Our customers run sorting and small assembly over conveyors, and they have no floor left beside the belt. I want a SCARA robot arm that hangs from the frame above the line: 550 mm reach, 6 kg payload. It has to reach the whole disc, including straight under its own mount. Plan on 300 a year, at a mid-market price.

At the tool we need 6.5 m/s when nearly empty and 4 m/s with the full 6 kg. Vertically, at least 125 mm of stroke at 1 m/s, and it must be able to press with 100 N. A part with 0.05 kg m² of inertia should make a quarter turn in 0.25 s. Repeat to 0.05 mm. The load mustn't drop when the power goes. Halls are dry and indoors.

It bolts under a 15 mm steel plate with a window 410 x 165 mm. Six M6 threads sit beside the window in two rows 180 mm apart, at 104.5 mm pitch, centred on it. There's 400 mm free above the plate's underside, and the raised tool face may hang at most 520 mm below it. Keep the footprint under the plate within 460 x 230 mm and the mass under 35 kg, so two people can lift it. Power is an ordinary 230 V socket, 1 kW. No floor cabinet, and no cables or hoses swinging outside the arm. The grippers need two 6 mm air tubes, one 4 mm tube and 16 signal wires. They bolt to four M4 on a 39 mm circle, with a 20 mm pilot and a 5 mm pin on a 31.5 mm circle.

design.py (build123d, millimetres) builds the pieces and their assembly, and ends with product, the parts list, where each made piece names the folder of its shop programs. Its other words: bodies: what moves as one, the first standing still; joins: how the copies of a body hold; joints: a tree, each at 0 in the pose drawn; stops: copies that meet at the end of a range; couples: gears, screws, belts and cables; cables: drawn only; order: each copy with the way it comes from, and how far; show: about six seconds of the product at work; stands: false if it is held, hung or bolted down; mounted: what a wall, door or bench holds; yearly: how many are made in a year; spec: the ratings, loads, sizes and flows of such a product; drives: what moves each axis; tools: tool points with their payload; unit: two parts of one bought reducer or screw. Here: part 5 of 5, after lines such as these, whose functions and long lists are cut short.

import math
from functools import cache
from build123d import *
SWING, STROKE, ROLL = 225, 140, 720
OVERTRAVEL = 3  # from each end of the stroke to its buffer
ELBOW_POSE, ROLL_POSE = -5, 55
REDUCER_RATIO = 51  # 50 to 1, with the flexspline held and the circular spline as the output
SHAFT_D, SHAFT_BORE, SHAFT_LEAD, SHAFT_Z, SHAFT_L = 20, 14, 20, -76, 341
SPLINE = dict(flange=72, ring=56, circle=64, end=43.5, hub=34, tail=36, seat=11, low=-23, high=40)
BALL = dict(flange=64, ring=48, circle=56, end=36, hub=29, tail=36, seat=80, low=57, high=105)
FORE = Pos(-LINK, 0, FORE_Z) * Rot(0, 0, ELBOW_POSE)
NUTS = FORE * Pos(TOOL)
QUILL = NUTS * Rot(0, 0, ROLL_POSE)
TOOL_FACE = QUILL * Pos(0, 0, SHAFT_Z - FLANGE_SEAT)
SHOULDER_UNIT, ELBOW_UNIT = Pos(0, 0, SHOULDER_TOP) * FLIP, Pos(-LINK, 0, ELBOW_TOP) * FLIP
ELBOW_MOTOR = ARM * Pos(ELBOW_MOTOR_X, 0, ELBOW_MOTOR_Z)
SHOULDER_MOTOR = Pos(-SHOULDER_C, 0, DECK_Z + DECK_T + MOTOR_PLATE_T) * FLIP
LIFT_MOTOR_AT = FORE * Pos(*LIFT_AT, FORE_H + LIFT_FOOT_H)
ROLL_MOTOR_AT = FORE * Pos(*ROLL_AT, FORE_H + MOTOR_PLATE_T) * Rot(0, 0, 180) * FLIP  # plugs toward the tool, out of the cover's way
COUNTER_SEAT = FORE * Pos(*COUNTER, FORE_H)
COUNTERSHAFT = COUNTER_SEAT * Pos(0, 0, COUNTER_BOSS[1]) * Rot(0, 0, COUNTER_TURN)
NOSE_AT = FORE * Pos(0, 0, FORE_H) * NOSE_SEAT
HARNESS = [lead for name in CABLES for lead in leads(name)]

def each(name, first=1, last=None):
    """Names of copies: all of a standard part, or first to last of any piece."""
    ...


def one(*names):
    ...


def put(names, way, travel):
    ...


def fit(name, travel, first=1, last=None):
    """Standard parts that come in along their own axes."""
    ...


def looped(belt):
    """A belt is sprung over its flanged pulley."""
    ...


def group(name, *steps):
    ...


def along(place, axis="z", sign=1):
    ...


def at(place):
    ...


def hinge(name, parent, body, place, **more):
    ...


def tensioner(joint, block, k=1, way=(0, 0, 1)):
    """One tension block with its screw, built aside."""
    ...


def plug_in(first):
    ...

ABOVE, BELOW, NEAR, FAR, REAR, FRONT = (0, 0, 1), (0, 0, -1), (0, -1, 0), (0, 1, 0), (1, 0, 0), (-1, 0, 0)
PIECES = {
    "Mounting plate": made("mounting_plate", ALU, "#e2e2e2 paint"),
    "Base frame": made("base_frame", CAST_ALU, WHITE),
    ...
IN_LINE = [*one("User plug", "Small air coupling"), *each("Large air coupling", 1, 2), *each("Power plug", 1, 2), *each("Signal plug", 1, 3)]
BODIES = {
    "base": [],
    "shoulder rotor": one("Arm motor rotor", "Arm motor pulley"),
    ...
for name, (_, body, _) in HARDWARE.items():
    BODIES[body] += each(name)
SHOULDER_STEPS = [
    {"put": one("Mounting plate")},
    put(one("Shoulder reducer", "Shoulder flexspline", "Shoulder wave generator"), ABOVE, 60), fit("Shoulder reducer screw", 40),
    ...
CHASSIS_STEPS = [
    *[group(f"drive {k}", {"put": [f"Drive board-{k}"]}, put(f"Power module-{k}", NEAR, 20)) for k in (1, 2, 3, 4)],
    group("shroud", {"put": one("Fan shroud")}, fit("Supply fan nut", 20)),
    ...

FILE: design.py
UPPER_ARM_STEPS = [
    group("elbow motor", {"put": one("Elbow motor mount")}, put(["Arm motor-2", "Arm motor encoder-2", "Arm motor rotor-2"], BELOW, 50), fit("Elbow motor screw", 100),
          put("Arm motor pulley-2", ABOVE, 30), fit("Elbow set screw", 40)),
    group("elbow tube", {"put": one("Tube bracket")}, put("Elbow tube-1", ABOVE, 90)),
    group("elbow bracket", {"put": one("Elbow fan bracket")}, fit("Elbow fan nut", 20)),
    group("upper arm", {"put": one("Upper arm")}, put("Elbow pad-1", BELOW, 60), put("Belt guard-1", BELOW, 60), fit("Guard screw", 20),
          put(one("Elbow reducer", "Elbow flexspline", "Elbow wave generator"), BELOW, 50), fit("Elbow reducer screw", 50), put("Elbow pulley-1", ABOVE, 60), fit("Elbow pulley screw", 60),
          # The belt is thicker than the gap between shaft and guard: it goes in first, and is hooked over the motor's pulley as the motor goes up
          looped("Elbow belt-1"), put("@elbow motor", BELOW, 60), put("@elbow bracket", BELOW, 90), fit("Elbow plate washer", 90), fit("Elbow plate screw", 100),
          tensioner("Elbow", 2, way=BELOW), fit("Elbow block screw", 70), put("@elbow tube", ABOVE, 120), fit("Tube bracket screw", 70),
          plug_in(3), put(one("Elbow fan", "Elbow fan rotor"), FAR, 30), fit("Elbow fan screw", 30), put(each("Housing pillar", 1, 4), BELOW, 90), fit("Shoulder dowel", 20),
          put("Top lid-1", ABOVE, 20), fit("Top lid screw", 20)),
    put("@upper arm", BELOW, 40), fit("Shoulder output screw", 80),
    {"put": ["Large clip-2"], "path": [[0, 0, 2], [45, 0, 0], [0, 0, -45]]}, fit("Arm clip screw", 20), {"put": each("Arm clip nut"), "path": [[0, 0, 6], [45, 0, 0], [0, 0, -30]]},
    group("hub", {"put": one("Column hub")}, fit("Elbow dowel", 20)), put("@hub", BELOW, 30), fit("Elbow output screw", 30),
    group("column", {"put": one("Column")}, put("Column liner-1", ABOVE, 170), put("Column dowel-1", BELOW, 20), put("Column dowel-2", ABOVE, 20)),
    put("@column", BELOW, 60), fit("Hub screw", 60), put("Elbow housing-1", BELOW, 230), put(each("Cover bush", 1, 4), BELOW, 40), fit("Housing screw", 40),
]
QUILL_X = along(QUILL, "x")
COVER_PATH = [[0, 0, 30], along(FORE, "x", -22), [0, 0, 70], along(FORE, "x", -6), [0, 0, 110]]  # off without loosening the forearm
FOREARM_STEPS = [
    group("spindle", {"put": one("Countershaft")}, put(one("Bearing inner ring", "Bearing outer ring"), BELOW, 70), put("Inner spacer-1", BELOW, 70),
          put("Outer spacer-1", BELOW, 70), put(["Bearing inner ring-2", "Bearing outer ring-2"], BELOW, 70), put("Spacer ring-1", BELOW, 70), put("Countershaft key-1", along(COUNTERSHAFT, "x"), 20)),
    group("countershaft", {"put": one("Countershaft housing")}, put("@spindle", ABOVE, 70), fit("Keeper washer", 20), fit("Keeper screw", 20)),
    # The first roll belt is laid round its pulley, and fed out through the cup's window as the motor goes down
    group("roll rotor", {"put": one("Roll motor", "Roll motor encoder", "Roll motor rotor")}, put("Roll motor pulley-1", BELOW, 40), fit("Roll set screw", 40),
          put(one("Roll bearing inner ring", "Roll bearing outer ring"), BELOW, 20)),
    group("roll motor", {"put": one("Roll motor plate")}, put("@roll rotor", ABOVE, 50), fit("Roll motor screw", 110)),
    group("lift motor", {"put": one("Lift motor mount")}, put(one("Lift motor", "Lift motor encoder", "Lift motor rotor"), BELOW, 60), fit("Lift motor screw", 90),
          put("Lift motor pulley-1", ABOVE, 40), fit("Lift set screw", 40)),
    group("forearm", {"put": one("Forearm")}, put(one("Spline nut ring", "Spline nut bearing", "Spline nut"), ABOVE, 100), fit("Spline nut screw", 80), put("Spline pulley-1", ABOVE, 60),
          fit("Spline pulley screw", 50), put("@countershaft", ABOVE, 60), put("Large counter pulley-1", BELOW, 70), put("@roll motor", ABOVE, 50), looped("First roll belt-1"),
          put("Small counter pulley-1", BELOW, 60), put("End washer-1", BELOW, 30), fit("Countershaft screw", 40), looped("Second roll belt-1"),
          put("Ball nut bracket-1", ABOVE, 30), fit("Nut bracket screw", 40),
          # The ball nut never leaves its shaft; the spline nut's retainers keep its balls in
          put(one("Shaft", "Ball nut ring", "Ball nut bearing", "Ball nut"), ABOVE, 180), fit("Ball nut screw", 50),
          put("Ball nut pulley-1", ABOVE, 180), fit("Ball pulley screw", 20), put("@lift motor", ABOVE, 120), fit("Wrist plate washer", 120), fit("Wrist plate screw", 120),
          fit("Lift mount screw", 120), *[tensioner("Wrist", 2 + k, k) for k in (1, 2, 3)], fit("Wrist block screw", 120), put(each("Cover pillar", 1, 2), ABOVE, 120),
          # The belt is thicker than the gap between the pulley's flange and the brake's standoffs, so they follow it
          looped("Lift belt-1"), put(each("Brake standoff", 1, 3), ABOVE, 70), put(one("Lift brake", "Lift brake disc"), ABOVE, 70), fit("Brake screw", 70), plug_in(5), plug_in(7),
          put("Buffer-1", BELOW, 70), put("Buffer-2", ABOVE, 30),
          put(["Stop ring half-1", "Stop ring half-3"], QUILL_X, 40), put(["Stop ring half-2", "Stop ring half-4"], along(QUILL, "x", -1), 40),
          *[fit("Stop ring screw", 40, k, k) for k in (1, 2, 3, 4)], put("Spline cover-1", BELOW, 90), put(each("Cover bush", 7, 10), BELOW, 40), fit("Spline cover screw", 40)),
    put("@forearm", BELOW, 220), fit("Column screw", 90), put("Clip spacer-1", BELOW, 70), put("Small clip-1", BELOW, 70), fit("Forearm clip screw", 70),
    {"put": IN_LINE, "path": [[10, 0, 0], [0, 0, -60]]}, put("Low lid-1", BELOW, 20), fit("Low lid screw", 20),
    {"put": one("Forearm cover"), "path": COVER_PATH}, put(each("Cover bush", 5, 6), ABOVE, 100), fit("Cover screw", 100), put("Nose sleeve-1", along(NOSE_AT), 20), fit("Nose screw", 20),
    group("bottom panel", {"put": one("Bottom panel")}, put(["User socket-2", "Brake button-1", "Small air elbow-1", *each("Large air elbow", 1, 2)], BELOW, 40),
          put(each("Jack post", 11, 12), BELOW, 20), fit("Outlet nut", 20), put(["Button nut-1", "Small air nut-2", *each("Large air nut", 3, 4)], ABOVE, 40)),
    put("@bottom panel", BELOW, 40), fit("Bottom panel screw", 20),
    put("Flange key-1", QUILL_X, 20), put("Tool flange-1", BELOW, 40), put("Clamp cap-1", along(QUILL, "x", -1), 30), fit("Clamp screw", 30),
]

product = {
    "name": "Ceiling-mounted SCARA robot, 550 mm, 6 kg",
    "yearly": 300,
    "pieces": PIECES,
    "bodies": BODIES,
    "joins": [
        ["Shoulder tube-1", "Drive deck-1", "glue"], ["Elbow tube-1", "Tube bracket-1", "glue"], ["Roll bearing inner ring-1", "Roll motor rotor-1", "glue"],  # retaining compound
        ["Elbow pad-1", "Upper arm-1", "glue"],
        ["Shoulder dowel-1", "Upper arm-1", "press"], ["Elbow dowel-1", "Column hub-1", "press"], *[[dowel, "Column-1", "press"] for dowel in each("Column dowel")],
        *[[f"Bearing inner ring-{k}", "Countershaft-1", "press"] for k in (1, 2)],
        *[[name, "Chassis-1", "press"] for kind in ("Foot nut", "Earth nut", "Filter nut", "Near standoff", "Far standoff") for name in each(kind)],
        *[[name, f"{sheet}-1", "press"] for kind, sheet in (("Shoulder fan nut", "Shoulder fan bracket"), ("Elbow fan nut", "Elbow fan bracket"), ("Supply fan nut", "Fan shroud"),
                                                           ("Inlet nut", "Connector panel"), ("Earth stud", "Connector panel")) for name in each(kind)],
        *[[f"Power module-{k}", f"Drive board-{k}", "solder"] for k in (1, 2, 3, 4)],
        *[[f"Motor plug-{2 * k + j}", motor, "press"] for k, motor in enumerate(("Arm motor-1", "Arm motor-2", "Lift motor-1", "Roll motor-1")) for j in (1, 2)],  # pushed on and latched
        *[[tie, held, "tie"] for tie in each("Cable tie", 1, 2) for held in one("Battery", "Chassis")],
        *[[clamp, "Shaft-1", "clamp"] for clamp in (*each("Stop ring half", 1, 4), "Tool flange-1", "Clamp cap-1")],
        ["Buffer-1", "Stop ring half-1", "glue"], ["Buffer-2", "Stop ring half-3", "glue"],
    ],
    "joints": [
        hinge("shoulder", "base", "upper arm", SHOULDER_UNIT, range=[-SWING, SWING]),
        hinge("shoulder input", "base", "shoulder input", SHOULDER_UNIT),
        hinge("shoulder rotor", "base", "shoulder rotor", SHOULDER_MOTOR),
        hinge("elbow", "upper arm", "forearm", ELBOW_UNIT, range=[-SWING - ELBOW_POSE, SWING - ELBOW_POSE]),
        hinge("elbow input", "upper arm", "elbow input", ELBOW_UNIT),
        hinge("elbow rotor", "upper arm", "elbow rotor", ELBOW_MOTOR),
        hinge("roll", "forearm", "spline nut", NUTS * Pos(0, 0, SPLINE["seat"]), range=[-ROLL - ROLL_POSE, ROLL - ROLL_POSE]),
        hinge("countershaft", "forearm", "countershaft", COUNTER_SEAT),
        hinge("roll rotor", "forearm", "roll rotor", ROLL_MOTOR_AT),
        {"name": "lift", "type": "slide", "on": "spline nut", "moves": "quill", "at": at(NUTS), "axis": [0, 0, 1], "range": [-STROKE - OVERTRAVEL, OVERTRAVEL]},
        hinge("ball nut", "forearm", "ball nut", NUTS * Pos(0, 0, BALL["seat"])),
        hinge("lift rotor", "forearm", "lift rotor", LIFT_MOTOR_AT),
    ],
    "stops": [{"joint": "lift", "at": OVERTRAVEL, "between": ["Buffer-1", "Spline nut-1"]}, {"joint": "lift", "at": -STROKE - OVERTRAVEL, "between": ["Buffer-2", "Ball nut pulley-1"]}],
    "couples": [
        {"follows": "shoulder input", "drive": "shoulder", "ratio": REDUCER_RATIO, "between": one("Shoulder wave generator", "Shoulder reducer"), "unit": True},
        {"follows": "shoulder rotor", "drive": "shoulder input", "between": one("Arm motor pulley", "Shoulder pulley"), "belt": "Shoulder belt-1"},
        {"follows": "elbow input", "drive": "elbow", "ratio": REDUCER_RATIO, "between": one("Elbow wave generator", "Elbow reducer"), "unit": True},
        {"follows": "elbow rotor", "drive": "elbow input", "between": ["Arm motor pulley-2", "Elbow pulley-1"], "belt": "Elbow belt-1"},
        {"follows": "countershaft", "drive": "roll", "between": one("Small counter pulley", "Spline pulley"), "belt": "Second roll belt-1"},
        {"follows": "roll rotor", "drive": "countershaft", "between": one("Roll motor pulley", "Large counter pulley"), "belt": "First roll belt-1"},
        # The ball nut also turns once with each turn of the roll, so that the quill keeps its height; this couple holds the lift's share only
        {"follows": "ball nut", "drive": "lift", "ratio": -360 / SHAFT_LEAD, "between": one("Ball nut", "Shaft"), "unit": True},
        {"follows": "lift rotor", "drive": "ball nut", "between": one("Lift motor pulley", "Ball nut pulley"), "belt": "Lift belt-1"},
    ],
    # The reducers limit shoulder and elbow. At 0.454 N m an ampere, 65.6 and 51 to 1 and 70 % efficiency, their peak torques take 4.7 and 3.5 A rms, whose crests are 6.7 and 4.9 A.
    # In braking the gears' friction adds, so there the drives allow 2.3 and 1.7 A rms.
    # Lift: 0.32 N m x 48/28 on a 20 lead. Roll: 0.32 N m x 10.8.
    # The small motors' shafts bear 70 N. The lift belt is set to 35 N a strand, for a pull of 62 at its peak; the first roll belt to 55, for 103, and the bearing under its pulley takes two thirds.
    # The speeds are each axis's own top speed. The controller lowers them with the load: to 65 % where shoulder and elbow swing 6 kg together,
    # which asks 95 N m of the shoulder and tilts the elbow's bearing by 180 of its 187 N m.
    # Shoulder and elbow turn more than a full circle and end at the controller's limits. A stop is a ramp on the path, so it ends within them: at most 0.31 s and 69 degrees, or 28 mm of the lift.
    # Without power their shorted motors brake them.
    "drives": [
        {"joint": "shoulder", "by": one("Arm motor", "Arm motor rotor"), "rated": 39, "peak": 98, "speed": 450},
        {"joint": "elbow", "by": ["Arm motor-2", "Arm motor rotor-2"], "rated": 25, "peak": 56, "speed": 640},
        {"joint": "lift", "by": one("Lift motor", "Lift motor rotor"), "rated": 150, "peak": 450, "speed": 1100, "brake": True, "with": "roll"},
        {"joint": "roll", "by": one("Roll motor", "Roll motor rotor"), "rated": 3.2, "peak": 9.6, "speed": 2600, "brake": True},
    ],
    "tools": [{"on": "Tool flange-1", "at": at(TOOL_FACE), "payload_kg": 6}],
    # Rails:
    #   230 V AC 7.5 A: inlet with fuse and two-pole switch, filter, surge suppressor; on to the power supply, and to the bus board, with an 8 A fuse and a force-guided stop relay in each pole.
    #   325 V DC 3 A, 10 A peak: the bus board's rectifier and 1360 uF, filled through 47 ohm; link cable to the four drive boards; chopper to the braking resistor.
    #   15 V 0.4 A for the gate drivers and the drives' logic: a converter on the bus board, ahead of the stop relays, by the link cable.
    #   24 V DC 4.5 A: power supply to the controller board; fused at 1 A for the brakes, 0.5 A for the fans, 0.1 A for each stop channel, 0.5 A for the pendant and 1 A for the user.
    #   5 V 2 A for the encoders and the CAN ports: a converter on the controller board, by the CAN cables. Each board makes its own 3.3 V.
    #   3.6 V: the battery, through a diode and a 50 mA fuse on the controller board, by the CAN and encoder cables.
    #   Field side of the IO board: the user's own 24 V and common, behind couplers.
    #   Earth: inlet to chassis, and on to mounting plate and connector panel; frame and side panels by their screws, on bare faces; the arms by their motors' earth cores.
    #   The motor and encoder leads' screens are earthed at their drive boards, the user lead's at the connector panel.
    # Shoulder and elbow motors (2.8 A rms; limited to 4.7 and 3.5), lift and roll motors (1 A rms, 3 at their peak): drive boards 1 to 4, each by its power cable.
    # Encoders: each to the 2.5 Mbit/s RS-485 port of its own drive board, by its encoder cable.
    # Lift and roll brakes (0.3 A each): the controller board's brake outputs, switched in both poles and read back, by the five-core brake cable; the brake button's two poles free the lift by hand.
    # Three fans (0.3 A in all): the controller board's fan sockets.
    # Stop buttons, guard, mode key and enabling switch: two pulse-tested channels, from the controller board by the stop loop, the IO board and the safety and pendant cables.
    #   Either one starts the ramp at once. 0.55 s later its own timer drops its stop relay, blocks the pulses and shorts the motor on every drive (by the CAN cables), and cuts both brakes.
    #   The timers and the relays' break contacts are read back.
    # The braking resistor's thermal switch: in the first stop relay's coil, by the resistor switch leads.
    # Pendant: its own RS-485 port on the IO board, by the pendant cable.
    "cables": HARNESS,
    "order": SHOULDER_STEPS + CHASSIS_STEPS + UPPER_ARM_STEPS + FOREARM_STEPS,
    "show": [
        {"move": {"shoulder": 50, "elbow": 70, "roll": -90}, "seconds": 0.9},
        {"move": {"lift": -130}, "seconds": 0.5},
        {"move": {"lift": -10}, "seconds": 0.4},
        {"move": {"shoulder": -70, "elbow": -185, "roll": 270}, "seconds": 1.4},
        {"move": {"shoulder": -120, "elbow": -80, "roll": 180}, "seconds": 0.8},
        {"move": {"lift": -135}, "seconds": 0.5},
        {"move": {"lift": -5}, "seconds": 0.4},
        {"move": {"shoulder": 0, "elbow": 0, "roll": 0, "lift": 0}, "seconds": 1.1},
    ],
    "stands": False,
    "mounted": ["Mounting plate-1"],
    "spec": {"grams": 30000, "volts": 230, "watts": 1000, "loads": [{"on": "Tool flange-1", "newtons": 100, "way": [0, 0, 1], "at": at(TOOL_FACE)}]},
}
